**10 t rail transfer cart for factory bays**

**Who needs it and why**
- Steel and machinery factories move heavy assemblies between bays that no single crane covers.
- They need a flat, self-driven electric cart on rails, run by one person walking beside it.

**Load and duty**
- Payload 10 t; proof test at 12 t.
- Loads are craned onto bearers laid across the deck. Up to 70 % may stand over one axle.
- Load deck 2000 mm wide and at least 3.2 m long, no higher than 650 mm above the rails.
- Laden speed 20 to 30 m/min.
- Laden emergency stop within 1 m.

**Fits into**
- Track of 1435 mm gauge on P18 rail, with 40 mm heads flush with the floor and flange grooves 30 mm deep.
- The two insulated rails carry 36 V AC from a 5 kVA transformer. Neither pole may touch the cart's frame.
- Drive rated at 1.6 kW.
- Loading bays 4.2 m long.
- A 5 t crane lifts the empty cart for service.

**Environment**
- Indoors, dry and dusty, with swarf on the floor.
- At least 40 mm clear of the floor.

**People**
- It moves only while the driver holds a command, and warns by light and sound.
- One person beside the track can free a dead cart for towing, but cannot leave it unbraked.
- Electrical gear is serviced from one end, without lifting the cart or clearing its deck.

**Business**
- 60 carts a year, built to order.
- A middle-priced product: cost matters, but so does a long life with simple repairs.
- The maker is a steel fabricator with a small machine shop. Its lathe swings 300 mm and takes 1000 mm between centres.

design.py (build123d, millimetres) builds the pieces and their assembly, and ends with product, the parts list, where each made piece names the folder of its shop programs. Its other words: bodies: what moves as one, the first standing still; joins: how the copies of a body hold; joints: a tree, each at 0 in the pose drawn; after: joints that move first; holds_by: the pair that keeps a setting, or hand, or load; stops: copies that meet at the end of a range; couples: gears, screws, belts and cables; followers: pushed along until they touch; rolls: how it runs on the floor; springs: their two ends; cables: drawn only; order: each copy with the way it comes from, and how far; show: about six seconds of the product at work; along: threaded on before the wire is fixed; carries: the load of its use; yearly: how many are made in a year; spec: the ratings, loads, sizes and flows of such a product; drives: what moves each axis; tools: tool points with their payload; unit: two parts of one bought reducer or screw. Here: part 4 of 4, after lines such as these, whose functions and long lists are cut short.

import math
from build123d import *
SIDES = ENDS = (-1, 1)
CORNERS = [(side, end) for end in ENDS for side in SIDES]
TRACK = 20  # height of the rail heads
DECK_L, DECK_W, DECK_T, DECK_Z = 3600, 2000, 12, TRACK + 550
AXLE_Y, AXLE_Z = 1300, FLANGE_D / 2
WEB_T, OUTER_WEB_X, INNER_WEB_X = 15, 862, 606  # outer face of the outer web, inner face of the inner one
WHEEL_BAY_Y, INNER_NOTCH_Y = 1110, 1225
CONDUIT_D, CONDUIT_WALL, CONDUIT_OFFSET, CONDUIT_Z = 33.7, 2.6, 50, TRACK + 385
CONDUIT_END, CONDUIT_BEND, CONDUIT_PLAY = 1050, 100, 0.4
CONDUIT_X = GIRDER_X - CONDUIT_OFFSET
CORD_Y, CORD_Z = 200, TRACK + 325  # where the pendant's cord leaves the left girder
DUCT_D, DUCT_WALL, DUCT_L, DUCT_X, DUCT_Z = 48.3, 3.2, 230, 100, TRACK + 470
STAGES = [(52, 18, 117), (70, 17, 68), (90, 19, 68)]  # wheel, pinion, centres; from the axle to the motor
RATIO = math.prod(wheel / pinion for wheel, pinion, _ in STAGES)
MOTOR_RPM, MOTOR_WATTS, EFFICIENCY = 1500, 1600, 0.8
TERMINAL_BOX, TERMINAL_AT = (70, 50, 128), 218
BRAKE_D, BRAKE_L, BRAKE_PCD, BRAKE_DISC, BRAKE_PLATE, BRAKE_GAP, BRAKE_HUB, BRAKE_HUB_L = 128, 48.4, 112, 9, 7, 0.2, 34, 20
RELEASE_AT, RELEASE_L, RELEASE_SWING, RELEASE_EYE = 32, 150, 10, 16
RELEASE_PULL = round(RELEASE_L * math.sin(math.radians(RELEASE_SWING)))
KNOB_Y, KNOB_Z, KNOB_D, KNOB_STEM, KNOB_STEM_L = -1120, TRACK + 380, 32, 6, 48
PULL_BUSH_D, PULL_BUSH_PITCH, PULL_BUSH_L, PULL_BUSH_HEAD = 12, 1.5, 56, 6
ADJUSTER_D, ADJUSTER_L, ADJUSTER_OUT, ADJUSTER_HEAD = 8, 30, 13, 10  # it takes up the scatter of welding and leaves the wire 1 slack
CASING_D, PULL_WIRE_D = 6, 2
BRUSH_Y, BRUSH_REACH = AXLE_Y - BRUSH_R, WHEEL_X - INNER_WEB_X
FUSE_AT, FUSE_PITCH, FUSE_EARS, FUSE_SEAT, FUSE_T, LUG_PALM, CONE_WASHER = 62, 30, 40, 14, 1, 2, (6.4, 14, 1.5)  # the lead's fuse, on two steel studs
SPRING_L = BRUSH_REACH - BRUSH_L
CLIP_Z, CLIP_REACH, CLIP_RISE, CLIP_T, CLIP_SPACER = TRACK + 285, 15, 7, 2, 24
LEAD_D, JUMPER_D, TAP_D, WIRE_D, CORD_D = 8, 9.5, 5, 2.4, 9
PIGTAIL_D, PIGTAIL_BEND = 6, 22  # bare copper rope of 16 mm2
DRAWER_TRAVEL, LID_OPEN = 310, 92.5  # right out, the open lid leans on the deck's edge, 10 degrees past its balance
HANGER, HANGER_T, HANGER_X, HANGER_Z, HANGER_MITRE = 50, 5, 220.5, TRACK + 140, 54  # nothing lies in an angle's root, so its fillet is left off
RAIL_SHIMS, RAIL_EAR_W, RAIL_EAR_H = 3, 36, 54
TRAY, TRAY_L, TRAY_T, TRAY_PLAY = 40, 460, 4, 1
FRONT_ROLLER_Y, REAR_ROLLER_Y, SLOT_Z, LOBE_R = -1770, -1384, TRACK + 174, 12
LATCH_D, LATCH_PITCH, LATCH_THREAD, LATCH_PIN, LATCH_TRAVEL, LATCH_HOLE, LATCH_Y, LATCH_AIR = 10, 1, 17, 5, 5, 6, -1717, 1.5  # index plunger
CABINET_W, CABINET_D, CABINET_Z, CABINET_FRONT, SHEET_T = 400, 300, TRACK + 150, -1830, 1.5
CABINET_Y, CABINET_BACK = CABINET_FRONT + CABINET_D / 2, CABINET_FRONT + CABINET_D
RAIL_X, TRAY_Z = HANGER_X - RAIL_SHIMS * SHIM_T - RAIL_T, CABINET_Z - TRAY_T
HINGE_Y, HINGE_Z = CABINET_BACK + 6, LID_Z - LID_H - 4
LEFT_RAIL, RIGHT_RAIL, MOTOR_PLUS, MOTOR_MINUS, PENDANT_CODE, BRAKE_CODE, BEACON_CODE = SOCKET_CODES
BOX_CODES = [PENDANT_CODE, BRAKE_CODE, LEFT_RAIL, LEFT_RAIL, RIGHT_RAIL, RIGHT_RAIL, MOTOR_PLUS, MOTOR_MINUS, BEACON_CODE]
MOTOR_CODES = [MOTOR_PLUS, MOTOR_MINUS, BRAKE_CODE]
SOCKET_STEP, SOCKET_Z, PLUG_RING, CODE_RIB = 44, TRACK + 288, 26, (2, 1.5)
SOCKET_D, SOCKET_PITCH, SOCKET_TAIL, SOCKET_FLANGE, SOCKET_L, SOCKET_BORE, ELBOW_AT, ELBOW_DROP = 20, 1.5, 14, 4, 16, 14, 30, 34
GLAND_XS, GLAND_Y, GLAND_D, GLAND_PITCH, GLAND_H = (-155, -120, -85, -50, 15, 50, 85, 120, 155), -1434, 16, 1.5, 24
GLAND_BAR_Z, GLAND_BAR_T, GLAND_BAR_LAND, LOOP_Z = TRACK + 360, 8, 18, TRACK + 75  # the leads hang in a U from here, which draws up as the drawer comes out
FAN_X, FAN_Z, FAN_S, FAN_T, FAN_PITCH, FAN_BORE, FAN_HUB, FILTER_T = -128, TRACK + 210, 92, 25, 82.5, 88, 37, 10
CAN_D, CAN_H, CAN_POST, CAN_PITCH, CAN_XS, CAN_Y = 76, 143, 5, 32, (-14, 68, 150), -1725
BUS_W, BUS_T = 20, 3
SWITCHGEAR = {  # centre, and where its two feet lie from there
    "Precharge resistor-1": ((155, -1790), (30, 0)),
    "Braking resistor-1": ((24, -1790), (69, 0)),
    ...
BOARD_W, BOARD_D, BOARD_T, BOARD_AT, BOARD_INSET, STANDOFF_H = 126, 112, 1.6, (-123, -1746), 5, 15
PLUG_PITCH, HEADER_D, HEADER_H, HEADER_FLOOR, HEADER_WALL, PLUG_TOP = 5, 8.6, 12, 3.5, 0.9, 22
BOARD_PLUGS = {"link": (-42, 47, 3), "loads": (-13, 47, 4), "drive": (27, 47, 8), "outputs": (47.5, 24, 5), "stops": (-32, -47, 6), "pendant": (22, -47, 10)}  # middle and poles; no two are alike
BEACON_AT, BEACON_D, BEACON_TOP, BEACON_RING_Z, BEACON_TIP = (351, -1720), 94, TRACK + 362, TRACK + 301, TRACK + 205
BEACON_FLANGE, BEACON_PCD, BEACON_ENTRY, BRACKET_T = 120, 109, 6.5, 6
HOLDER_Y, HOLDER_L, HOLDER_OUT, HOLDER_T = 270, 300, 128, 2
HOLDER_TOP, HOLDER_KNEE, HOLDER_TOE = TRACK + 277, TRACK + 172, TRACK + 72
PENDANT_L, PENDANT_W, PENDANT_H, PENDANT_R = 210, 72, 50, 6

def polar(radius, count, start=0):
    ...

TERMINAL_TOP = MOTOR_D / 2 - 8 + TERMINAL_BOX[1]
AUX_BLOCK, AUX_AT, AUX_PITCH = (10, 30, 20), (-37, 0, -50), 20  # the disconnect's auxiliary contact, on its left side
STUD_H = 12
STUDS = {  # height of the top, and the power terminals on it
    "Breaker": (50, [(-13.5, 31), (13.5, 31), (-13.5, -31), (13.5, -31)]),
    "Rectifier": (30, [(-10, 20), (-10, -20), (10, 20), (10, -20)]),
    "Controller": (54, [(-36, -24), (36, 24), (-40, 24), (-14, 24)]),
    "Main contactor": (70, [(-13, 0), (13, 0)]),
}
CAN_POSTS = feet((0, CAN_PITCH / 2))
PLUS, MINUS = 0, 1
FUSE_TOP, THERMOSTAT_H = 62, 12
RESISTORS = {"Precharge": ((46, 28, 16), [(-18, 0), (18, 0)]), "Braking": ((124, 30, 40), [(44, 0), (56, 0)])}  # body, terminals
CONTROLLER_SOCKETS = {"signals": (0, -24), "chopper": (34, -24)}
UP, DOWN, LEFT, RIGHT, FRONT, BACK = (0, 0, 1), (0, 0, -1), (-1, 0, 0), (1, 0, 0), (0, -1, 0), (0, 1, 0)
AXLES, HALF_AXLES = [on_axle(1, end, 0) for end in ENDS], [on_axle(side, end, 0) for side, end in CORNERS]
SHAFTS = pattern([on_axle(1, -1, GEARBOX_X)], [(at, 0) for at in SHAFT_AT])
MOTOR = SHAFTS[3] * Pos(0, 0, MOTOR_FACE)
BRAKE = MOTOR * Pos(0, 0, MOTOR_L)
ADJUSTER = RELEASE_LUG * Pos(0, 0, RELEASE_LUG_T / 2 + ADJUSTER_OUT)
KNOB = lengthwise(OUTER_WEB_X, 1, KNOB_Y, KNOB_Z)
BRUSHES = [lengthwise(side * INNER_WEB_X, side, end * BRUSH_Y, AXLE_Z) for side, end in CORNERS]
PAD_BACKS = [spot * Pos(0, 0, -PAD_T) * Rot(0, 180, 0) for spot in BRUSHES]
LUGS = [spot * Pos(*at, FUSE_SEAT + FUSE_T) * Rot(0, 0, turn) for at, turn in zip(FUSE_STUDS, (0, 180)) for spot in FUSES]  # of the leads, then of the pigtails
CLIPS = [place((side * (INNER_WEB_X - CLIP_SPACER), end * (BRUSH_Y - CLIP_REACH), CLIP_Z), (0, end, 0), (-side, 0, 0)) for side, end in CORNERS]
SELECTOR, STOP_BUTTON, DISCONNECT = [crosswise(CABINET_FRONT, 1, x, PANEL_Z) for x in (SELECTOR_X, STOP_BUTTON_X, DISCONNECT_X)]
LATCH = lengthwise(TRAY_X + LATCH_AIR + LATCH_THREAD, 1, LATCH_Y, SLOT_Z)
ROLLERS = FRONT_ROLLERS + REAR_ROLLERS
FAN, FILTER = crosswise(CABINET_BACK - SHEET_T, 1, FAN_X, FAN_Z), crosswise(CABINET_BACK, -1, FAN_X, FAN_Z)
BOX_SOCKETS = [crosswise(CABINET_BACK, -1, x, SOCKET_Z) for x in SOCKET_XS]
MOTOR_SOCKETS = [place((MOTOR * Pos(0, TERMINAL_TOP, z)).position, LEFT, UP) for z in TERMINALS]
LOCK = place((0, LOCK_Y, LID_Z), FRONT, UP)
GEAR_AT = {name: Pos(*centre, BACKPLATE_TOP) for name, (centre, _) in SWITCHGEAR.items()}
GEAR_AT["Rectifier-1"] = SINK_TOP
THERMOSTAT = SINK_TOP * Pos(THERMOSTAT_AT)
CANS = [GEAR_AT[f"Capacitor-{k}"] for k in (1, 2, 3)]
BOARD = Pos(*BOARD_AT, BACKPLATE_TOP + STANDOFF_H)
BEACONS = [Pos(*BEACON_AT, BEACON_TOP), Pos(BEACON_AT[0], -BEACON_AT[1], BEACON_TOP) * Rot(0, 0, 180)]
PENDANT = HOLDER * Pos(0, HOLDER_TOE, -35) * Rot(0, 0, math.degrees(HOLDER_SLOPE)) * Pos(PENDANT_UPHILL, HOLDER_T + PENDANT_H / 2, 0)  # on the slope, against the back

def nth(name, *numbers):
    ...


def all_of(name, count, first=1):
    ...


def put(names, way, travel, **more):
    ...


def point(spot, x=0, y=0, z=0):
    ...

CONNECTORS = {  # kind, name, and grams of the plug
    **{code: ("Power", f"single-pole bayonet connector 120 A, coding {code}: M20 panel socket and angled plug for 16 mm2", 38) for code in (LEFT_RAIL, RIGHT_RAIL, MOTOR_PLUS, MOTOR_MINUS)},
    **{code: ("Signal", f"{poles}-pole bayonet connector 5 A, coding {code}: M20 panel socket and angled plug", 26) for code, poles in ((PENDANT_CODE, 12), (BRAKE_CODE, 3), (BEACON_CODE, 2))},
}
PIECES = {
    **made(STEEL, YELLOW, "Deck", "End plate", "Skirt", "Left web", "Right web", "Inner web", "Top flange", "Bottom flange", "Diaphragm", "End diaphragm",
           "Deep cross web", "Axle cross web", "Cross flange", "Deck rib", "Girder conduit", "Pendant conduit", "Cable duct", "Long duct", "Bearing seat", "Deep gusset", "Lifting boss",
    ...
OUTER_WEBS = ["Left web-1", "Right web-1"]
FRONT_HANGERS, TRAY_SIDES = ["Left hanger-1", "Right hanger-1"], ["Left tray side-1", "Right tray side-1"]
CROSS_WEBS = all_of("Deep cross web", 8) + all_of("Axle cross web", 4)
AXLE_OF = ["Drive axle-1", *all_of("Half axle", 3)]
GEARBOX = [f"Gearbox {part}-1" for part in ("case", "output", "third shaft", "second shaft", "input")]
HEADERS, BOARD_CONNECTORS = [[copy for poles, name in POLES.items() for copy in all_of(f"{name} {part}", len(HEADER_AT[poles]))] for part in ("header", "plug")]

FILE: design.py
def girder_welds(k):
    """MAG fillets of the left (0) or right (1) girder, its skirt and its hangers."""
    outer, inner, top, bottom, skirt = OUTER_WEBS[k], *[f"{name}-{k + 1}" for name in ("Inner web", "Top flange", "Bottom flange", "Skirt")]
    diaphragms = nth("Diaphragm", *range(k + 1, 11, 2))
    pairs = [(piece, "Deck-1") for piece in (top, inner, outer, skirt)] + [(bottom, outer), (bottom, inner)]
    pairs += [(piece, other) for piece in diaphragms + nth("End diaphragm", k + 1, k + 3) for other in (top, inner)]
    pairs += [(piece, inner) for piece in CROSS_WEBS + all_of("Cross flange", 6)] + [(f"Girder conduit-{k + 1}", diaphragms[end]) for end in (0, -1)]
    for corner, plate in ((k + 1, "End plate-1"), (k + 3, "End plate-2")):
        seat, gusset = f"Bearing seat-{corner}", f"Deep gusset-{corner}"
        pairs += [(seat, outer), (seat, bottom), (gusset, outer), (gusset, bottom), (skirt, gusset), (f"Seat rib-{corner}", outer), (f"Seat rib-{corner}", seat), (f"Seat heel-{corner}", seat)]
        pairs += [(piece, other) for piece in nth("Wheel gusset", corner, corner + 4) for other in (outer, seat)] + [(plate, other) for other in (outer, inner, skirt, seat)]
    return pairs + [(FRONT_HANGERS[k], "End plate-1"), (f"Rear hanger-{k + 1}", "Cross flange-5")]


WELDS = [
    *girder_welds(0), *girder_welds(1),
    *[(piece, "Deck-1") for piece in all_of("Deck rib", 5) + all_of("End plate", 2) + CROSS_WEBS],
    *[(f"Cross flange-{k // 2 + 1}", web) for k, web in enumerate(CROSS_WEBS)],
    *[(duct, web) for duct in all_of("Cable duct", 2) for web in all_of("Axle cross web", 2)],
    *[("Long duct-1", web) for web in ("Deep cross web-1", "Axle cross web-4")],
    *[(f"Lifting boss-{k + 1}", f"Top flange-{k % 2 + 1}") for k in range(4)],
    *[("Pendant conduit-1", plate) for plate in nth("Diaphragm", 1, 5)],
    *[(web, rib) for web in CROSS_WEBS for rib in all_of("Deck rib", 5)],
    ("Torque lug-1", "Deep cross web-1"), ("Release lug-1", "Cross flange-5"), ("Gland bar-1", "Axle cross web-1"), *zip(all_of("Beacon bracket", 2), all_of("End plate", 2)),
    *[(piece, side) for piece in all_of("Tray bar", 2) + ["Tray lip-1"] for side in TRAY_SIDES],
    *[(plate, "Holder trough-1") for plate in all_of("Holder end", 2)],  # TIG
    ("Lock catch-1", "Control box-1"), *[(leaf, "Box lid-1") for leaf in all_of("Hinge lid leaf", 2)],  # spot welds
]
PRESS_FITS = [
    *[pair for k, bar in enumerate(AXLE_OF, 1) for pair in (
        (f"Insulating sleeve-{k}", f"Wheel-{k}"), (f"Insulating sleeve-{k}", bar), (f"Seal sleeve-{k}", bar), (f"Axle bearing inner-{k}", bar), (f"Lip seal-{k}", f"Inner cover-{k}"))],
    *[(bar, f"Axle coupling-{k // 2 + 1}") for k, bar in enumerate(AXLE_OF)], *zip(all_of("Axle box dowel", 4), all_of("Axle box", 4)),
    *[(nut, "Control box-1") for nut in all_of("Hinge nut", 4)],
    *[(rivet, "Left web-1") for rivet in all_of("Drive rivet", 8)], ("Conduit bush-5", "Pendant conduit-1"), *[(bush, "Long duct-1") for bush in nth("Duct bush", 5, 6)],
    *[(f"{bush}-{k + 1}", f"{host}-{k % 2 + 1}") for bush, host in (("Grommet", "Inner web"), ("Conduit bush", "Girder conduit"), ("Duct bush", "Cable duct")) for k in range(4)],
]
# Thread-locking compound holds the cover bolts, the brake's screws and the front rollers' screws, and heat-sink paste lies under the bridge; neither is drawn
JOINS = [
    *[[*pair, "weld"] for pair in WELDS], *[[*pair, "press"] for pair in PRESS_FITS],
    *[[header, "Control board-1", "solder"] for header in HEADERS], ["Lid gasket-1", "Box lid-1", "glue"], ["Pendant-1", "Holder trough-1", "rests"],
]


def wheelset_body(corners):
    return [name for k in corners for name in (
        AXLE_OF[k - 1], f"Port plug-{k}", f"Wheel-{k}", f"Insulating sleeve-{k}", *nth("Insulating disc", k, k + 4), *nth("Wheel key", k, k + 4), f"Seal sleeve-{k}",
        f"Axle bearing inner-{k}", f"Retainer-{k}", *nth("Retainer bolt", 2 * k - 1, 2 * k), *nth("Retainer washer", 2 * k - 1, 2 * k))]


SELECTOR_PARTS = [f"Selector {part}-1" for part in ("head", "handle", "nut", "contacts")]
STOP_PARTS = [f"Stop button {part}-1" for part in ("body", "head", "nut", "contacts")]
DISCONNECT_PARTS = [f"Disconnect {part}-1" for part in ("body", "collar", "knob", "cap")]
BOX_CONNECTORS, MOTOR_CONNECTORS = [
    {part: [f"{CONNECTORS[code][0]} {part} {code}-{(before + codes[:k + 1]).count(code)}" for k, code in enumerate(codes)] for part in ("socket", "plug")}
    for before, codes in (([], BOX_CODES), (BOX_CODES, MOTOR_CODES))]
FAN_PARTS = ["Fan frame-1", "Fan rotor-1"]
BODIES = {
    "frame": ["Deck-1"],
    "drive wheelset": [*wheelset_body((1, 2)), "Axle coupling-1", "Gearbox output-1", "Gearbox key-1", "Long spacer-1"],
    "idle wheelset": [*wheelset_body((3, 4)), "Axle coupling-2"],
    "third shaft": ["Gearbox third shaft-1"],
    "second shaft": ["Gearbox second shaft-1"],
    "rotor": ["Motor rotor-1", "Gearbox input-1", "Motor key-1", "Brake disc-1", "Brake key-1"],
    "hand release": ["Brake lever-1"],
    "release knob": ["Release knob-1"],
    "drawer": [*TRAY_SIDES, *all_of("Tray bar", 2), "Tray lip-1", "Control box-1", "Lock catch-1", "Side gasket-1", *all_of("Mounting nut", 4),
               *nth("Roller spacer", 3, 4, 7, 8), *nth("Roller inner", 3, 4), *all_of("Rear roller screw", 2), *all_of("Roller nut", 2),
               *all_of("Hinge fixed leaf", 2), *all_of("Hinge screw", 4), *all_of("Hinge nut", 4), *HEADERS, *BOARD_CONNECTORS,
               "Side plate-1", *all_of("Side plate screw", 4), *all_of("Side plate nut", 4), *BOX_CONNECTORS["socket"], *BOX_CONNECTORS["plug"], *all_of("Socket nut", 9),
               *FAN_PARTS, "Fan filter-1", *all_of("Fan screw", 4), *all_of("Fan nut", 4), "Thermostat-1", *all_of("Bus bar", 2), *all_of("Bus bar washer", 6), *all_of("Bus bar screw", 6),
               *[name for name in SELECTOR_PARTS + STOP_PARTS if name not in (SELECTOR_PARTS[1], STOP_PARTS[1])], *DISCONNECT_PARTS[:2], *all_of("Plate spacer", 4), "Backplate-1", *all_of("Mounting screw", 4),
               *GEAR_AT, *all_of("Switchgear screw", 2 * len(GEAR_AT)), *all_of("Standoff", 4), "Control board-1", *all_of("Board screw", 4)],
    **{f"roller {k}": [f"Roller outer-{k}"] for k in (1, 2, 3, 4)},
    "lid": ["Box lid-1", "Lid gasket-1", *all_of("Hinge lid leaf", 2), "Lock barrel-1", "Lock nut-1"],
    "lock": ["Lock plug-1"],
    "latch": ["Latch pin-1"],
    "selector": SELECTOR_PARTS[1:2],
    "stop button": STOP_PARTS[1:2],
    "disconnect": DISCONNECT_PARTS[2:],
    **{f"brush {k}": [f"Carbon brush-{k}"] for k in (1, 2, 3, 4)},
}


def wheel_steps(k):
    """Wheel, bearing and axle box onto one end of an axle. The bearing goes on warm and bare; the box slides over it when it has cooled."""
    out = LEFT if k % 2 else RIGHT
    rings = [[put(nth("Locating ring", (k + 1) // 2 + later), out, 80)] if k % 2 else [] for later in (0, 2)]
    return [
        put(nth("Insulating disc", k), out, 220), put(nth("Wheel key", k), BACK, 30),
        {"group": f"wheel {k}", "steps": [{"put": nth("Insulating sleeve", k)}, put(nth("Wheel key", k + 4), FRONT, 30), put(nth("Wheel", k), out, 130)]},
        put([f"@wheel {k}"], out, 220), put(nth("Insulating disc", k + 4), out, 100), put(nth("Seal sleeve", k), out, 100),
        {"group": f"inner cover {k}", "steps": [{"put": nth("Inner cover", k)}, put(nth("Lip seal", k), out, 30)]},
        put([f"@inner cover {k}"], out, 100), *rings[0], put([f"Axle bearing inner-{k}", f"Axle bearing outer-{k}"], out, 80),
        put(nth("Retainer", k), out, 40), *[put(all_of(f"Retainer {part}", 2, 2 * k - 1), out, 40) for part in ("washer", "bolt")],
        {"group": f"axle box {k}", "steps": [{"put": nth("Axle box", k)}, put(nth("Axle box dowel", k), UP, 30), put(nth("Shim", 2 * k - 1), UP, 30)]},
        put([f"@axle box {k}"], out, 100), *rings[1],
        put(nth("Outer cover", k), out, 40), put(all_of("Cover bolt", 6, 6 * k - 5), out, 90), put(nth("Grease nipple", k), out, 20),
    ]


def seat_steps(k):
    """Bolts one axle box into its seat and fits that wheel's brush."""
    out, inward = (LEFT, RIGHT) if k % 2 else (RIGHT, LEFT)
    top, low = 2 * k - 1, 2 * k
    return [
        put(nth("Shim", low), out, 100), put(nth("Axle box washer", top), out, 100), put(nth("Axle box nut", top), out, 100), put(nth("Axle box bolt", top), DOWN, 80),
        put(nth("Axle box washer", low), DOWN, 60), put(nth("Axle box nut", low), DOWN, 60), put(nth("Axle box bolt", low), FRONT if k < 3 else BACK, 80),
        {"group": f"brush gear {k}", "steps": [
            {"put": nth("Brush pad", k)}, put(nth("Brush guide", k), out, 20), put(nth("Guide washer", top, low), inward, 20), put(nth("Guide screw", top, low), inward, 40),
            put(nth("Fuse holder", k), inward, 20), put(nth("Fuse holder screw", top, low), inward, 40), put(nth("Brush fuse", k), inward, 20),
            *[put(nth(name, k, k + 4), inward, 20) for name in ("Cable lug", "Stud washer", "Stud nut")],
            put(nth("Brush spring", k), out, 90), put(nth("Carbon brush", k), out, 60)]},
        put([f"@brush gear {k}"], inward, 100), put(nth("Pad washer", top, low), inward, 20), put(nth("Pad bolt", top, low), inward, 40),
        *[{"put": nth(name, k), "path": [[80 * inward[0], 0, 0], [0, 0, -CONDUIT_Z]]} for name in ("Clip spacer", "Cable clip", "Clip screw")],
        {"put": nth("Grommet", k), "path": [[80 * inward[0], 0, 0], [0, 0, -CONDUIT_Z]]},
    ]


def roller(k):
    return [f"Roller inner-{k}", f"Roller outer-{k}"]


FRAME_STEPS = [  # welded upside down on the deck
    {"put": ["Deck-1"]},
    put(all_of("Top flange", 2) + all_of("Deck rib", 5), DOWN, 50), put(all_of("Lifting boss", 4), DOWN, 80), put(all_of("Inner web", 2), DOWN, 100), put(CROSS_WEBS, DOWN, 500),
    put(all_of("Cable duct", 2), FRONT, 260), put(["Long duct-1"], BACK, 2400), put(all_of("Cross flange", 6), DOWN, 260), put(all_of("Diaphragm", 6), DOWN, 500),
    put(["Pendant conduit-1"], BACK, 1150), put(all_of("Diaphragm", 4, 7), DOWN, 500), put(all_of("Girder conduit", 2), FRONT, 2900), put(all_of("End diaphragm", 4), DOWN, 320),
    put(OUTER_WEBS, DOWN, 500), put(all_of("Bottom flange", 2), DOWN, 50), put(all_of("Bearing seat", 4), DOWN, 260),
    put(nth("Deep gusset", 1, 3) + nth("Wheel gusset", 1, 3, 5, 7), LEFT, 160), put(nth("Deep gusset", 2, 4) + nth("Wheel gusset", 2, 4, 6, 8), RIGHT, 160),
    put(nth("Seat rib", 1, 3), LEFT, 160), put(nth("Seat rib", 2, 4), RIGHT, 160), put(all_of("Seat heel", 4), DOWN, 60), put(["Torque lug-1", "Gland bar-1"], FRONT, 100),
    put(all_of("Skirt", 2), DOWN, 160), put(all_of("End plate", 2), DOWN, 330),
    put([*FRONT_HANGERS, *all_of("Rear hanger", 2), *all_of("Beacon bracket", 2), "Release lug-1"], DOWN, 420),
]
BUSH_STEPS = [  # into the painted frame
    {"put": nth(name, *numbers), "path": [[0, end * clear, 0], [0, 0, -DUCT_Z]]}
    for name, numbers, end, clear in (("Conduit bush", (1, 2), -1, 100), ("Conduit bush", (5,), -1, 100), ("Conduit bush", (3, 4), 1, 100), ("Duct bush", (1, 2, 5), -1, 40), ("Duct bush", (3, 4, 6), 1, 40))
]
RAIL_STEPS = [
    step for k, inward, out in ((1, RIGHT, LEFT), (2, LEFT, RIGHT)) for step in (
        {"group": f"rail {k}", "steps": [
            {"put": nth("Drawer rail", k)}, put(nth("Guide strip", k), inward, 30), put(all_of("Strip screw", 4, 4 * k - 3), inward, 30),
            put(nth("Roller spacer", k), inward, 30), put(roller(k), inward, 30), put(nth("Roller spacer", k + 4), inward, 30), put(nth("Front roller screw", k), inward, 30),
            put(all_of("Rail screw", 4, 4 * k - 3), inward, 40), *[put(all_of("Rail shim", 2, 4 * layer + 2 * k - 1), out, 30) for layer in range(RAIL_SHIMS)]]},
        put([f"@rail {k}"], inward, 40), *[put(all_of(f"Rail {part}", 4, 4 * k - 3), out, 30) for part in ("washer", "nut")])
]
DRIVE_STEPS = [
    {"put": ["Drive axle-1"]}, put(["Gearbox key-1"], BACK, 30), put(GEARBOX, RIGHT, 480), put(["Long spacer-1"], RIGHT, 300),
    put(["Axle coupling-1"], RIGHT, 180), put(["Half axle-1"], RIGHT, 180), put(nth("Port plug", 1, 2), BACK, 20), *wheel_steps(1), *wheel_steps(2),
    {"group": "motor", "steps": [
        {"put": ["Motor stator-1", "Motor rotor-1"]}, put(["Motor key-1", "Brake key-1"], BACK, 20), put(MOTOR_CONNECTORS["socket"], UP, 30),
        put(["Brake disc-1", "Brake plate-1", "Brake body-1", "Brake lever-1"], RIGHT, 40), put(all_of("Brake screw", 3), RIGHT, 80)]},
    put(["@motor"], RIGHT, 60), *[put(all_of(f"Motor {part}", 4), RIGHT, 40) for part in ("washer", "screw")], put(MOTOR_CONNECTORS["plug"], UP, 30),
]
IDLE_STEPS = [{"put": ["Axle coupling-2"]}, put(["Half axle-2"], LEFT, 180), put(["Half axle-3"], RIGHT, 180), put(nth("Port plug", 3, 4), BACK, 20), *wheel_steps(3), *wheel_steps(4)]
ARM_STEPS = [
    put(["Arm buffer-2"], LEFT, 80), put(["Arm washer-2"], LEFT, 80), put(["Arm nut-1"], LEFT, 80), put(["Arm buffer-1"], DOWN, 40), put(["Arm washer-1"], DOWN, 40), put(["Arm bolt-1"], DOWN, 130),
]
RELEASE_STEPS = [
    {"group": "adjuster", "steps": [{"put": ["Release adjuster-1"]}, put(["Adjuster nut-1"], LEFT, 40)]}, put(["@adjuster"], RIGHT, 40),
    put(["Release bush-1", "Release knob-1"], RIGHT, 70),
]
DRAWER_STEPS = [
    {"put": TRAY_SIDES}, put(all_of("Tray bar", 2), DOWN, 30), put(["Tray lip-1"], FRONT, 30),
    {"group": "control box", "steps": [
        {"put": ["Control box-1"]}, put(["Lock catch-1"], BACK, 30), put(all_of("Hinge nut", 4), FRONT, 20),
        put(["Side gasket-1"], RIGHT, 20), put(["Side plate-1"], RIGHT, 20), put(all_of("Side plate screw", 4), RIGHT, 20), put(all_of("Side plate nut", 4), LEFT, 20)]},
    put(["@control box"], UP, 60), put(all_of("Plate spacer", 4), UP, 220), put(["Backplate-1"], UP, 220), put(all_of("Mounting screw", 4), UP, 220), put(all_of("Mounting nut", 4), DOWN, 20),
    put(list(SWITCHGEAR)[:2], UP, 220), put(all_of("Switchgear screw", 4), UP, 220),
    {"group": "board", "steps": [{"put": ["Control board-1"]}, put(HEADERS, UP, 20)]},
    put(all_of("Standoff", 4), UP, 220), put(["@board"], UP, 220), put(all_of("Board screw", 4), UP, 220), put(BOARD_CONNECTORS, UP, 220),
    *[step for parts in (SELECTOR_PARTS, STOP_PARTS) for step in (put(parts[:2], FRONT, 30), put(parts[2:3], BACK, 20), put(parts[3:], BACK, 10))],
    put(DISCONNECT_PARTS[:1], BACK, 33), put(DISCONNECT_PARTS[1:2], FRONT, 40), put(DISCONNECT_PARTS[2:], FRONT, 30),
    {"put": FAN_PARTS, "path": [[0, 0, 10], [0, -20, 0], [0, 0, 200]]}, put(["Fan filter-1"], BACK, 20), put(all_of("Fan screw", 4), BACK, 50), put(all_of("Fan nut", 4), FRONT, 20),
    put(list(SWITCHGEAR)[2:], UP, 220), put(["Rectifier-1", "Thermostat-1"], UP, 220), put(all_of("Switchgear screw", 2 * len(GEAR_AT) - 4, 5), UP, 220),
    put(all_of("Bus bar", 2), UP, 60), *[put(all_of(f"Bus bar {part}", 6), UP, 60) for part in ("washer", "screw")],
    put(BOX_CONNECTORS["socket"], BACK, 30), put(all_of("Socket nut", 9), FRONT, 15),
    {"group": "lid", "steps": [
        {"put": ["Box lid-1"]}, *[put([f"Hinge fixed leaf-{k}", f"Hinge lid leaf-{k}"], BACK, 20) for k in (1, 2)],
        put(["Lid gasket-1"], DOWN, 30), put(["Lock barrel-1"], UP, 30), put(["Lock nut-1"], DOWN, 30), put(["Lock plug-1"], DOWN, 40)]},
    {"put": ["@lid"], "path": [[0, 0, 50]]}, put(all_of("Hinge screw", 4), BACK, 20),
]
ORDER = [
    *FRAME_STEPS, *BUSH_STEPS,
    put(all_of("Gland", 9), DOWN, 30), *RAIL_STEPS,
    {"group": "drive wheelset", "steps": DRIVE_STEPS}, put(["@drive wheelset"], DOWN, 400), *ARM_STEPS,
    {"group": "idle wheelset", "steps": IDLE_STEPS}, put(["@idle wheelset"], DOWN, 400),
    *[step for k in (1, 2, 3, 4) for step in seat_steps(k)], *RELEASE_STEPS,
    put(all_of("Beacon base", 2) + all_of("Beacon lens", 2), DOWN, 200), put(all_of("Beacon screw", 6), DOWN, 30),
    {"group": "drawer", "steps": DRAWER_STEPS}, put(["@drawer"], FRONT, 520),
    *[{"put": plugs, "path": [[0, 20, 0], [0, 0, -70], [shift, 0, 0], [0, 0, -SOCKET_Z]]} for plugs, shift in ((BOX_CONNECTORS["plug"][:5], 25), (BOX_CONNECTORS["plug"][5:], -25))],
    *[step for k, side in enumerate(SIDES, 1) for step in (
        put(nth("Roller spacer", k + 2), [side, 0, 0], 30), put(roller(k + 2), [side, 0, 0], 30), put(nth("Roller spacer", k + 6), [side, 0, 0], 30),
        put(nth("Rear roller screw", k), [side, 0, 0], 40), {"put": nth("Roller nut", k), "path": [[-side * 20, 0, 0], [0, -60, 0], [-side * TRAY, 0, 0], [0, 0, -SLOT_Z]]})],
    {"group": "latch", "steps": [{"put": ["Latch body-1", "Latch pin-1"]}, put(["Latch nut-1"], LEFT, 30)]}, put(["@latch"], RIGHT, 20),
    {"group": "holder", "steps": [{"put": ["Holder trough-1"]}, put(["Holder end-1"], FRONT, 20), put(["Holder end-2"], BACK, 20)]},
    put(["Cord gland-1"], LEFT, 30), put(["@holder"], LEFT, 60), {"put": all_of("Holder bolt", 2), "path": [[-25, 0, 0], [0, 0, 50], [-140, 0, 0]]},
    {"put": ["Pendant-1"], "path": [[-30, 0, 30], [0, 0, 160], [-160, 0, 0]]},
    put(all_of("Data plate", 2), LEFT, 20), put(all_of("Drive rivet", 8), LEFT, 20), put(all_of("Boss plug", 4), UP, 40),
]


def stud(name, k):
    top, studs = STUDS[name]
    return point(GEAR_AT[f"{name}-1"], *studs[k], top + STUD_H)


def bus(can, pole):
    """The screw that holds a bus bar on a capacitor's post."""
    return point(CANS[can], *CAN_POSTS[pole], CAN_H + CAN_POST + BUS_T + CONE_WASHER[2] + 6)


def control_fuse(pole, end):
    return point(GEAR_AT["Control fuse-1"], 9 * pole, 8 * end, FUSE_TOP + 1)


def resistor(name, k):
    (_, _, height), terminals = RESISTORS[name]
    return point(GEAR_AT[f"{name} resistor-1"], *terminals[k], height + 4)


def controller(socket, shift=0):
    x, y = CONTROLLER_SOCKETS[socket]
    return point(GEAR_AT["Controller-1"], x + shift, y, STUDS["Controller"][0] + STUD_H)


def plug(name, shift=0):
    x, y, _ = BOARD_PLUGS[name]
    return point(BOARD, x + shift, y, BOARD_T + PLUG_TOP)


def cable(d, colour, *through):
    return {"d": d, "finish": f"{colour} rubber", "through": list(through)}


def jumper(d, colour, start, end, top, way=DOWN):
    """A wire in the control box that arches from one terminal to another."""
    across = list(Vector(end[0] - start[0], end[1] - start[1]).normalized())
    return cable(d, colour, ["drawer", start, UP], ["drawer", [(start[0] + end[0]) / 2, (start[1] + end[1]) / 2, TRACK + top], across], ["drawer", end, way])


def wire(d, colour, *way):
    """A wire in the control box, through pairs of a point and a direction."""
    return cable(d, colour, *[["drawer", list(at), list(heading)] for at, heading in way])


def to_socket(d, start, k, *over):
    return wire(d, "black", (start, UP), *over, (point(BOX_SOCKETS[k], 0, 0, -SOCKET_TAIL), BACK))


def elbow(spot):
    return point(spot, 0, -ELBOW_DROP, ELBOW_AT)


def out_of_box(k):
    """From a plug on the box, down between the tray's sides in the U that lets the drawer out, and up through a gland on the frame."""
    start, x = elbow(BOX_SOCKETS[k]), GLAND_XS[k]
    half = (GLAND_Y - start[1]) / 2
    return [["drawer", start, DOWN], ["drawer", [x, start[1], TRAY_Z], DOWN], ["frame", [x, GLAND_Y - half, LOOP_Z], BACK], ["frame", [x, GLAND_Y, LOOP_Z + half], UP],
            *[["frame", [x, GLAND_Y, z], UP] for z in (GLAND_BAR_Z - GLAND_H, GLAND_BAR_Z + GLAND_BAR_T)]]


def through_duct(k):
    side, lane = -1 if k < 4 else 1, (1, 0, 2, 3, 1, 2, 0, 3)[k]
    dx, dz = polar(12, 5, 90)[lane]
    x, z = side * DUCT_X + dx, DUCT_Z + dz
    return [*out_of_box(k), ["frame", [x, GLAND_Y - 18, z - 30], UP], *[["frame", [x, end * DUCT_L / 2 - AXLE_Y, z], BACK] for end in ENDS]]


def to_motor(k):
    """Out of the right duct, under the ribs and round to a plug on the motor's terminal box."""
    x, y, z = elbow(MOTOR_SOCKETS[k])
    return cable(LEAD_D, "black", *through_duct(BOX_CODES.index(MOTOR_CODES[k])), ["frame", [DUCT_X + 10 * k, y - 60, DUCT_Z - 70 - 20 * k], [0, 1, -1]],
                 ["frame", [(x + DUCT_X) / 2, y + 95 - 20 * k, z + 15], LEFT], ["frame", [x, y, z], FRONT])


def to_brake():
    """Out of the left duct to the third plug on the motor's terminal box."""
    x, y, z = elbow(MOTOR_SOCKETS[2])
    return cable(6, "black", *through_duct(BOX_CODES.index(BRAKE_CODE)), ["frame", [-DUCT_X + 20, y - 90, DUCT_Z - 40], [1, 3, -3]],
                 ["frame", [x - 30, y + 10, z + 60], BACK], ["frame", [x - 10, y + 38, z + 28], DOWN], ["frame", [x, y, z], FRONT])


def release_casing():
    """From the knob's bush across the right girder, through its grommet and down to the adjuster. The wire's nipple behind the lever's eye is left off"""
    return [["frame", point(KNOB, 0, 0, -PULL_BUSH_L), LEFT], ["frame", [INNER_WEB_X - 30, KNOB_Y, KNOB_Z], LEFT], ["frame", point(ADJUSTER, 0, 0, ADJUSTER_HEAD), LEFT]]


def beacon_link():
    """From the front beacon under a rib, through the right duct and the long one, and the same way out to the rear beacon."""
    (x, y), (dx, dz) = BEACON_AT, polar(12, 5, 90)[4]
    way = [*[((x + BEACON_ENTRY, y, BEACON_TOP + z), UP) for z in (-4, 12)], ((250, -1500, TRACK + 380), LEFT), ((150, -1475, DUCT_Z - 50), (-2, 2, 3)),
           ((DUCT_X + dx, -AXLE_Y - DUCT_L / 2, DUCT_Z + dz), BACK)]
    way += [((x, -y, z), (-u, v, -w)) for (x, y, z), (u, v, w) in reversed(way)]
    return cable(6, "black", *[["frame", list(at), list(heading)] for at, heading in way])


def under_ribs(side, y, z):
    return [["frame", [side * (DUCT_X + 10), y - 20, z + 45], DOWN], ["frame", [side * (DUCT_X + 70), y, z], [side, 0, 0]]]


def into_conduit(side, z, height, stop):
    return [*under_ribs(side, -WHEEL_BAY_Y, z), ["frame", [side * (INNER_WEB_X + WEB_T), -WHEEL_BAY_Y, z], [side, 0, 0]],
            *[["frame", [side * CONDUIT_X, y, height], BACK] for y in (-CONDUIT_END, stop)]]


def brush_lead(k):
    side, end = CORNERS[k]
    way = through_duct(BOX_CODES.index(LEFT_RAIL if side < 0 else RIGHT_RAIL) + (end > 0))
    if end < 0:
        way += [*under_ribs(side, -WHEEL_BAY_Y - 20, CONDUIT_Z - 15), ["frame", [side * (INNER_WEB_X - 100), -BRUSH_Y, CONDUIT_Z - 15], [side, 0, 0]]]
    else:
        way += [*into_conduit(side, CONDUIT_Z + 6, CONDUIT_Z, CONDUIT_END), ["frame", [side * INNER_WEB_X, WHEEL_BAY_Y, CONDUIT_Z], [-side, 0, 0]],
                ["frame", [side * (INNER_WEB_X - 34), WHEEL_BAY_Y + 15, CONDUIT_Z - 36], DOWN]]
    return cable(LEAD_D, "black", *way, *[["frame", point(CLIPS[k], CLIP_REACH, 0, CLIP_RISE + 0.1)[:2] + [CLIP_Z + dz], DOWN] for dz in (10, -10)],
                 ["frame", point(LUGS[k], 0, 30, 4.6), DOWN])


def pigtail(k):
    """From the brush to the fuse's lower stud, with slack for 12 of wear."""
    side, inward, pad, r = CORNERS[k][0], [-CORNERS[k][0], 0, 0], PAD_BACKS[k], PIGTAIL_BEND
    loop = [((0, 0, 2), inward), ((r, 0, r + 2), [0, -side, 0]), ((2 * r, -r, r + 2), DOWN), ((r, -2 * r, r), [0, side, 0]), ((0, -r, r - 2), UP)]
    return cable(PIGTAIL_D, "brown", [f"brush {k + 1}", point(BRUSHES[k], 0, 0, SPRING_L), inward],
                 *[["frame", point(pad, *at), heading] for at, heading in loop], ["frame", point(LUGS[k + 4], 0, 30, 4.6), UP])

def cord_coil():
    """The pendant's cord, wound up and stood in the holder."""
    y, z, r = HOLDER_Y - 20, HOLDER_TOP - 5, 72
    way = [*[["frame", [x, CORD_Y, CORD_Z], LEFT] for x in (-CONDUIT_X - CONDUIT_BEND, -OUTER_WEB_X - GLAND_H)], ["frame", [-OUTER_WEB_X - GLAND_H - 30, CORD_Y + 35, CORD_Z + 12], BACK]]
    for k in range(1, 22):
        turn = math.pi * k / 2
        way.append(["frame", [-OUTER_WEB_X - 36 - 3 * k, y + r * math.sin(turn), z + r * math.cos(turn)], [0, math.cos(turn), -math.sin(turn)]])
    return way[:-1] + [["frame", [-OUTER_WEB_X - HOLDER_OUT - 30, HOLDER_Y + HOLDER_L / 2 + 20, HOLDER_TOP + 18], [0.3, 1, 0]],
                       ["frame", [-OUTER_WEB_X - 70, HOLDER_Y + HOLDER_L / 2 - 20, HOLDER_TOP + 22], [0.4, -0.5, -1]],
                       ["frame", [PENDANT.position.X, HOLDER_Y + HOLDER_L / 2 - 18, PENDANT.position.Z + 45], DOWN],
                       ["frame", point(PENDANT, 0, 0, PENDANT_L / 2 + 20), FRONT]]


DISCONNECT_STUDS = [point(DISCONNECT, x, 40, -45) for x in (-18, 18)]
DISCONNECT_AUX = [point(DISCONNECT * Pos(AUX_AT), -AUX_BLOCK[0] / 2 - 1, end * AUX_PITCH / 2) for end in ENDS]
SELECTOR_SCREWS, STOP_SCREWS = [[point(device, 0, y, -46) for y in (-15, 15)] for device in (SELECTOR, STOP_BUTTON)]

# Rails, 36 V AC (30 to 42), 139 A from the ground transformer, 87 A at rated load: wheel, brush, 16 mm2 pigtail, 80 A fuse, 16 mm2 lead (two to each pole), 100 A breaker, 150 A bridge.
# Both poles are isolated from the frame, so nothing is earthed. The fan blows filtered air through the bridge's sink and out over the controller.
# DC link, 48 V (31 to 58), on 25 mm2 XLPE jumpers: disconnect, main contactor, three capacitors (24 A of ripple each at rated load), 150 A controller, 16 mm2 leads to the motor.
# The controller gives the motor 36 V at most, 55 A rated and 110 A peak in both directions. It ramps up and down in 2.5 s, so a reversal first brakes to rest.
# A laden stop returns 580 W at first and 630 J in all. At 59 V the chopper switches the braking resistor, which takes 1050 W (18 A on two 2.5 mm2 leads), so the link rises no further.
# Control, 24 V, 3 A from the board's converter, behind the 6 A control fuse: fan (0.13 A), and the stop chain on a 250 mA fuse: selector, stop button, the disconnect's auxiliary contact, the sink's thermostat and the pendant's stop.
# The pendant's start button latches two relays; the second contact of its stop lies in their 0 V return, and its cord has a 0 V screen. After any stop the cart needs start again, with both direction buttons free.
# The relays' contacts in series enable the controller. One feeds the contactor's coil (0.33 A), the brake (1.25 A) and the two beacons (0.4 A), which the controller's drivers switch; the other turns the precharge resistor, whose far end lies on the plus bar, from the board's bleed resistor to the rectifier's plus.
# The capacitors charge to 79 % in 6 s; then the controller closes the contactor, by time. It sets the brake at rest, and when the link sinks under 30 V because the rails are dead.
# Any stop, the disconnect too, opens the contactor, drops the brake through a zener clamp and bleeds the capacitors through 820 ohm, to 5 V in 5 min. There is no encoder.
# The motor of a towed cart charges the link through the controller's diodes: up to 45 m/min it stays under the chopper's 59 V, and the bleed resistor takes 3.5 W.
# The rails and the transformer are not part of the cart. Cables of several cores end in the middle of their pins, and ring lugs at the studs are left off
CABLES = [
    *[brush_lead(k) for k in range(4)], *[pigtail(k) for k in range(4)], to_motor(0), to_motor(1), to_brake(),
    cable(5, "black", ["frame", point(MOTOR, 20, TERMINAL_TOP - 15, TERMINAL_AT + TERMINAL_BOX[2] / 2), RIGHT], ["frame", point(BRAKE, 90, 35, RELEASE_AT), DOWN], ["frame", point(BRAKE, BRAKE_D / 2, 0, RELEASE_AT), FRONT]),
    cable(6, "black", *out_of_box(8), ["frame", [HANGER_X + 50, CABINET_BACK, CONDUIT_Z + 15], [1, -1, 0]], *[["frame", point(BEACONS[0], -BEACON_ENTRY, 0, z), DOWN] for z in (12, -4)]),
    beacon_link(),
    cable(CORD_D, "black", *through_duct(0), *into_conduit(-1, CONDUIT_Z - 6, CORD_Z, CORD_Y - CONDUIT_BEND), *cord_coil()),
    cable(CASING_D, "black", *release_casing()),
    {"d": PULL_WIRE_D, "finish": "stainless steel", "through": [
        ["release knob", point(KNOB, 0, 0, PULL_BUSH_HEAD - KNOB_STEM_L), LEFT], *release_casing(), ["hand release", point(BRAKE, -RELEASE_L, 0, RELEASE_AT - RELEASE_EYE / 2), LEFT]]},

    to_socket(LEAD_D, stud("Breaker", 0), 2, ((-40, -1596, 335), LEFT)), to_socket(LEAD_D, stud("Breaker", 0), 3),
    to_socket(LEAD_D, stud("Breaker", 1), 4), to_socket(LEAD_D, stud("Breaker", 1), 5), *[to_socket(LEAD_D, stud("Controller", 2 + k), 6 + k) for k in range(2)],
    jumper(JUMPER_D, "black", stud("Breaker", 2), stud("Rectifier", 3), 305), jumper(JUMPER_D, "black", stud("Breaker", 3), stud("Rectifier", 2), 320),
    wire(JUMPER_D, "red", (stud("Rectifier", 1), UP), ((-125, -1700, 335), FRONT), ((-40, -1778, 325), RIGHT), ((115, -1778, 330), RIGHT), (DISCONNECT_STUDS[1], DOWN)),
    wire(JUMPER_D, "red", (DISCONNECT_STUDS[0], LEFT), ((-30, -1782, 304), LEFT), ((-72, -1725, 304), BACK), (stud("Main contactor", 0), DOWN)),
    wire(JUMPER_D, "red", (stud("Main contactor", 1), UP), ((-23, -1642, 305), UP), (bus(0, PLUS), FRONT)),
    wire(JUMPER_D, "blue", (stud("Rectifier", 0), UP), ((-125, -1670, 350), FRONT), (bus(0, MINUS), RIGHT)),
    wire(JUMPER_D, "red", (bus(1, PLUS), (0, 1, 1)), ((70, -1675, 350), BACK), (stud("Controller", 0), DOWN)),
    wire(JUMPER_D, "blue", (bus(2, MINUS), (0, 2, 1)), ((150, -1690, 350), BACK), (stud("Controller", 1), DOWN)),
    jumper(TAP_D, "red", stud("Main contactor", 0), control_fuse(1, 1), 275), jumper(TAP_D, "blue", stud("Rectifier", 0), control_fuse(-1, 1), 300),
    *[wire(WIRE_D, colour, (plug("link", 5 - 5 * k), UP), ((-135, -1700 - 3 * k, 268), RIGHT), ((-68 - 4 * k, -1650, 280), BACK), (control_fuse(pole, -1), DOWN)) for k, (colour, pole) in enumerate((("red", 1), ("blue", -1)))],
    wire(WIRE_D, "orange", (plug("link", -5), UP), ((-170, -1730, 250), FRONT), ((-130, -1818, 225), RIGHT), ((110, -1818, 216), RIGHT), (resistor("Precharge", 0), DOWN)),
    wire(WIRE_D, "orange", (resistor("Precharge", 1), UP), ((184, -1790, 232), UP), ((184, -1790, 300), UP), ((180, -1740, 345), BACK), (bus(2, PLUS), LEFT)),
    *[wire(4, "orange", (controller("chopper", 12 * k - 6), UP), ((100 + 8 * k, -1668, 310), UP), ((100 + 8 * k, -1725, 350), FRONT), ((68 + 12 * k, -1800, 325), DOWN), (resistor("Braking", k), DOWN)) for k in range(2)],
    *[wire(WIRE_D, "white", (plug("loads", 5 * k + 2.5), UP), ((-90, -1698 - 3 * k, 245), RIGHT), (point(GEAR_AT["Main contactor-1"], 16 * k - 8, -20, 50), BACK)) for k in range(2)],
    wire(3, "black", (plug("loads", -5), UP), ((-143, -1699, 250), UP), ((-160, -1670, 266), BACK), (point(FAN, -32, FAN_S / 2, FAN_T - 2), DOWN)),
    wire(7, "grey", (plug("drive"), UP), ((-50, -1674, 285), RIGHT), ((60, -1672, 285), RIGHT), (controller("signals"), DOWN)),
    to_socket(6, plug("outputs", -2.5), 1, ((-95, -1690, 290), (-1, 2, 0)), ((-98, -1600, 300), BACK)),
    to_socket(6, plug("outputs", 7.5), 8, ((-57, -1720, 300), UP), ((-44, -1680, 355), (1, 2, 0)), ((120, -1615, 352), RIGHT)),
    to_socket(CORD_D, plug("pendant"), 0, ((-150, -1740, 300), (-1, 1, 0)), ((-176, -1650, 308), BACK)),
    *[jumper(WIRE_D, "yellow", plug("stops", 5 * k - 12.5), screw, 266, FRONT) for k, screw in enumerate([*SELECTOR_SCREWS, STOP_SCREWS[0]])],
    wire(WIRE_D, "yellow", (STOP_SCREWS[1], BACK), ((64, -1772, 271), RIGHT), (DISCONNECT_AUX[1], RIGHT)),
    wire(WIRE_D, "yellow", (DISCONNECT_AUX[0], LEFT), ((70, -1771, 232), LEFT), ((-100, -1771, 245), LEFT), (plug("stops", 2.5), DOWN)),
    jumper(4, "yellow", plug("stops", 10), point(THERMOSTAT, 0, 0, THERMOSTAT_H), 265),
]

AXLE_TORQUE = round(MOTOR_WATTS / (MOTOR_RPM * math.pi / 30) * RATIO * EFFICIENCY)
PAYLOAD = 10000

product = {
    "name": "Rail-powered transfer cart",
    "yearly": 60,
    "pieces": PIECES,
    "bodies": BODIES,
    "joins": JOINS,
    "joints": [
        *[{"name": name, "type": "hinge", "on": "frame", "moves": body, "at": point(spot), "axis": RIGHT} for name, body, spot in (
            ("drive axle", "drive wheelset", AXLES[0]), ("idle axle", "idle wheelset", AXLES[1]),
            ("third shaft", "third shaft", SHAFTS[1]), ("second shaft", "second shaft", SHAFTS[2]), ("rotor", "rotor", SHAFTS[3]))],
        {"name": "hand release", "type": "hinge", "on": "frame", "moves": "hand release", "at": point(BRAKE, 0, 0, RELEASE_AT), "axis": UP, "range": [0, RELEASE_SWING]},
        {"name": "release knob", "type": "slide", "on": "frame", "moves": "release knob", "at": point(KNOB), "axis": RIGHT, "range": [0, RELEASE_PULL]},
        {"name": "latch", "type": "slide", "on": "frame", "moves": "latch", "at": point(LATCH), "axis": RIGHT, "range": [0, LATCH_TRAVEL]},
        {"name": "drawer", "type": "slide", "on": "frame", "moves": "drawer", "at": [0, CABINET_Y, CABINET_Z], "axis": FRONT, "range": [0, DRAWER_TRAVEL], "after": {"latch": LATCH_TRAVEL}},
        *[{"name": f"roller {k}", "type": "hinge", "on": "frame" if k < 3 else "drawer", "moves": f"roller {k}", "at": point(spot), "axis": RIGHT} for k, spot in enumerate(ROLLERS, 1)],
        {"name": "lid", "type": "hinge", "on": "drawer", "moves": "lid", "at": [0, HINGE_Y, HINGE_Z], "axis": LEFT, "range": [0, LID_OPEN], "after": {"latch": LATCH_TRAVEL, "drawer": DRAWER_TRAVEL}, "holds_by": "hand"},
        {"name": "lock", "type": "hinge", "on": "lid", "moves": "lock", "at": point(LOCK), "axis": UP, "range": [0, 90]},
        {"name": "selector", "type": "hinge", "on": "drawer", "moves": "selector", "at": point(SELECTOR), "axis": BACK, "range": [0, 90]},
        *[{"name": name, "type": "slide", "on": "drawer", "moves": name, "at": point(spot), "axis": BACK, "range": [0, 5]} for name, spot in (("stop button", STOP_BUTTON), ("disconnect", DISCONNECT))],
        *[{"name": f"brush {k}", "type": "slide", "on": "frame", "moves": f"brush {k}", "at": point(spot, 0, 0, SPRING_L), "axis": [side, 0, 0], "range": [-3, 0]}  # it feeds 12 further as it wears
          for k, (spot, (side, _)) in enumerate(zip(BRUSHES, CORNERS), 1)],
    ],
    "stops": [*[{"joint": "drawer", "at": at, "between": ["Roller outer-3", "Drawer rail-1"]} for at in (0, DRAWER_TRAVEL)], {"joint": "lid", "at": LID_OPEN, "between": ["Box lid-1", "Deck-1"]}],
    "couples": [
        *[{"follows": follows, "drive": drive, "ratio": -wheel / pinion, "between": [GEARBOX[k + 2], GEARBOX[k + 1]], "unit": True}
          for k, ((wheel, pinion, _), drive, follows) in enumerate(zip(STAGES, ("drive axle", "third shaft", "second shaft"), ("third shaft", "second shaft", "rotor")))],
        *[{"follows": f"roller {k}", "drive": "drawer", "between": [f"Roller outer-{k}", track], "friction": True} for k, track in enumerate(TRAY_SIDES + all_of("Drawer rail", 2), 1)],
        {"follows": "hand release", "drive": "release knob", "ratio": RELEASE_SWING / RELEASE_PULL, "cable": True},
    ],
    "followers": [{"joint": f"brush {k}", "between": [f"Carbon brush-{k}", f"Wheel-{k}"], "toward": 1} for k in (1, 2, 3, 4)],
    "springs": [{"copy": f"Brush spring-{k}", "from": ["frame", point(spot)], "to": [f"brush {k}", point(spot, 0, 0, SPRING_L)]} for k, spot in enumerate(BRUSHES, 1)],
    "rolls": {"along": BACK, "wheels": [["drive axle", "Wheel-1"], ["drive axle", "Wheel-2"], ["idle axle", "Wheel-3"], ["idle axle", "Wheel-4"]], "driven_by": "drive axle"},
    "drives": [{"joint": "drive axle", "by": ["Motor stator-1", "Motor rotor-1"], "rated": AXLE_TORQUE, "peak": 2 * AXLE_TORQUE, "speed": round(6 * MOTOR_RPM / RATIO, 1), "brake": True}],
    "tools": [{"on": "Deck-1", "at": [0, 0, DECK_Z], "payload_kg": PAYLOAD}],
    "carries": [{"on": ["Deck-1"], "newtons": 9.81 * PAYLOAD}],
    "cables": CABLES,
    "order": ORDER,
    "show": [
        {"move": {"selector": 90}, "seconds": 0.2}, {"move": {"drive axle": 240}, "seconds": 1.6}, {"move": {"drive axle": 0}, "seconds": 1.6},
        {"move": {"selector": 0, "latch": LATCH_TRAVEL}, "seconds": 0.2}, {"move": {"drawer": DRAWER_TRAVEL}, "seconds": 0.6}, {"move": {"lid": LID_OPEN}, "seconds": 0.7},
        {"move": {"lid": 0}, "seconds": 0.6}, {"move": {"lock": 90}, "seconds": 0.2}, {"move": {"drawer": 0}, "seconds": 0.6}, {"move": {"latch": 0}, "seconds": 0.1},
    ],
    "spec": {"size": [DECK_W, None, None], "grams": 4200000, "volts": 36, "watts": MOTOR_WATTS},
}
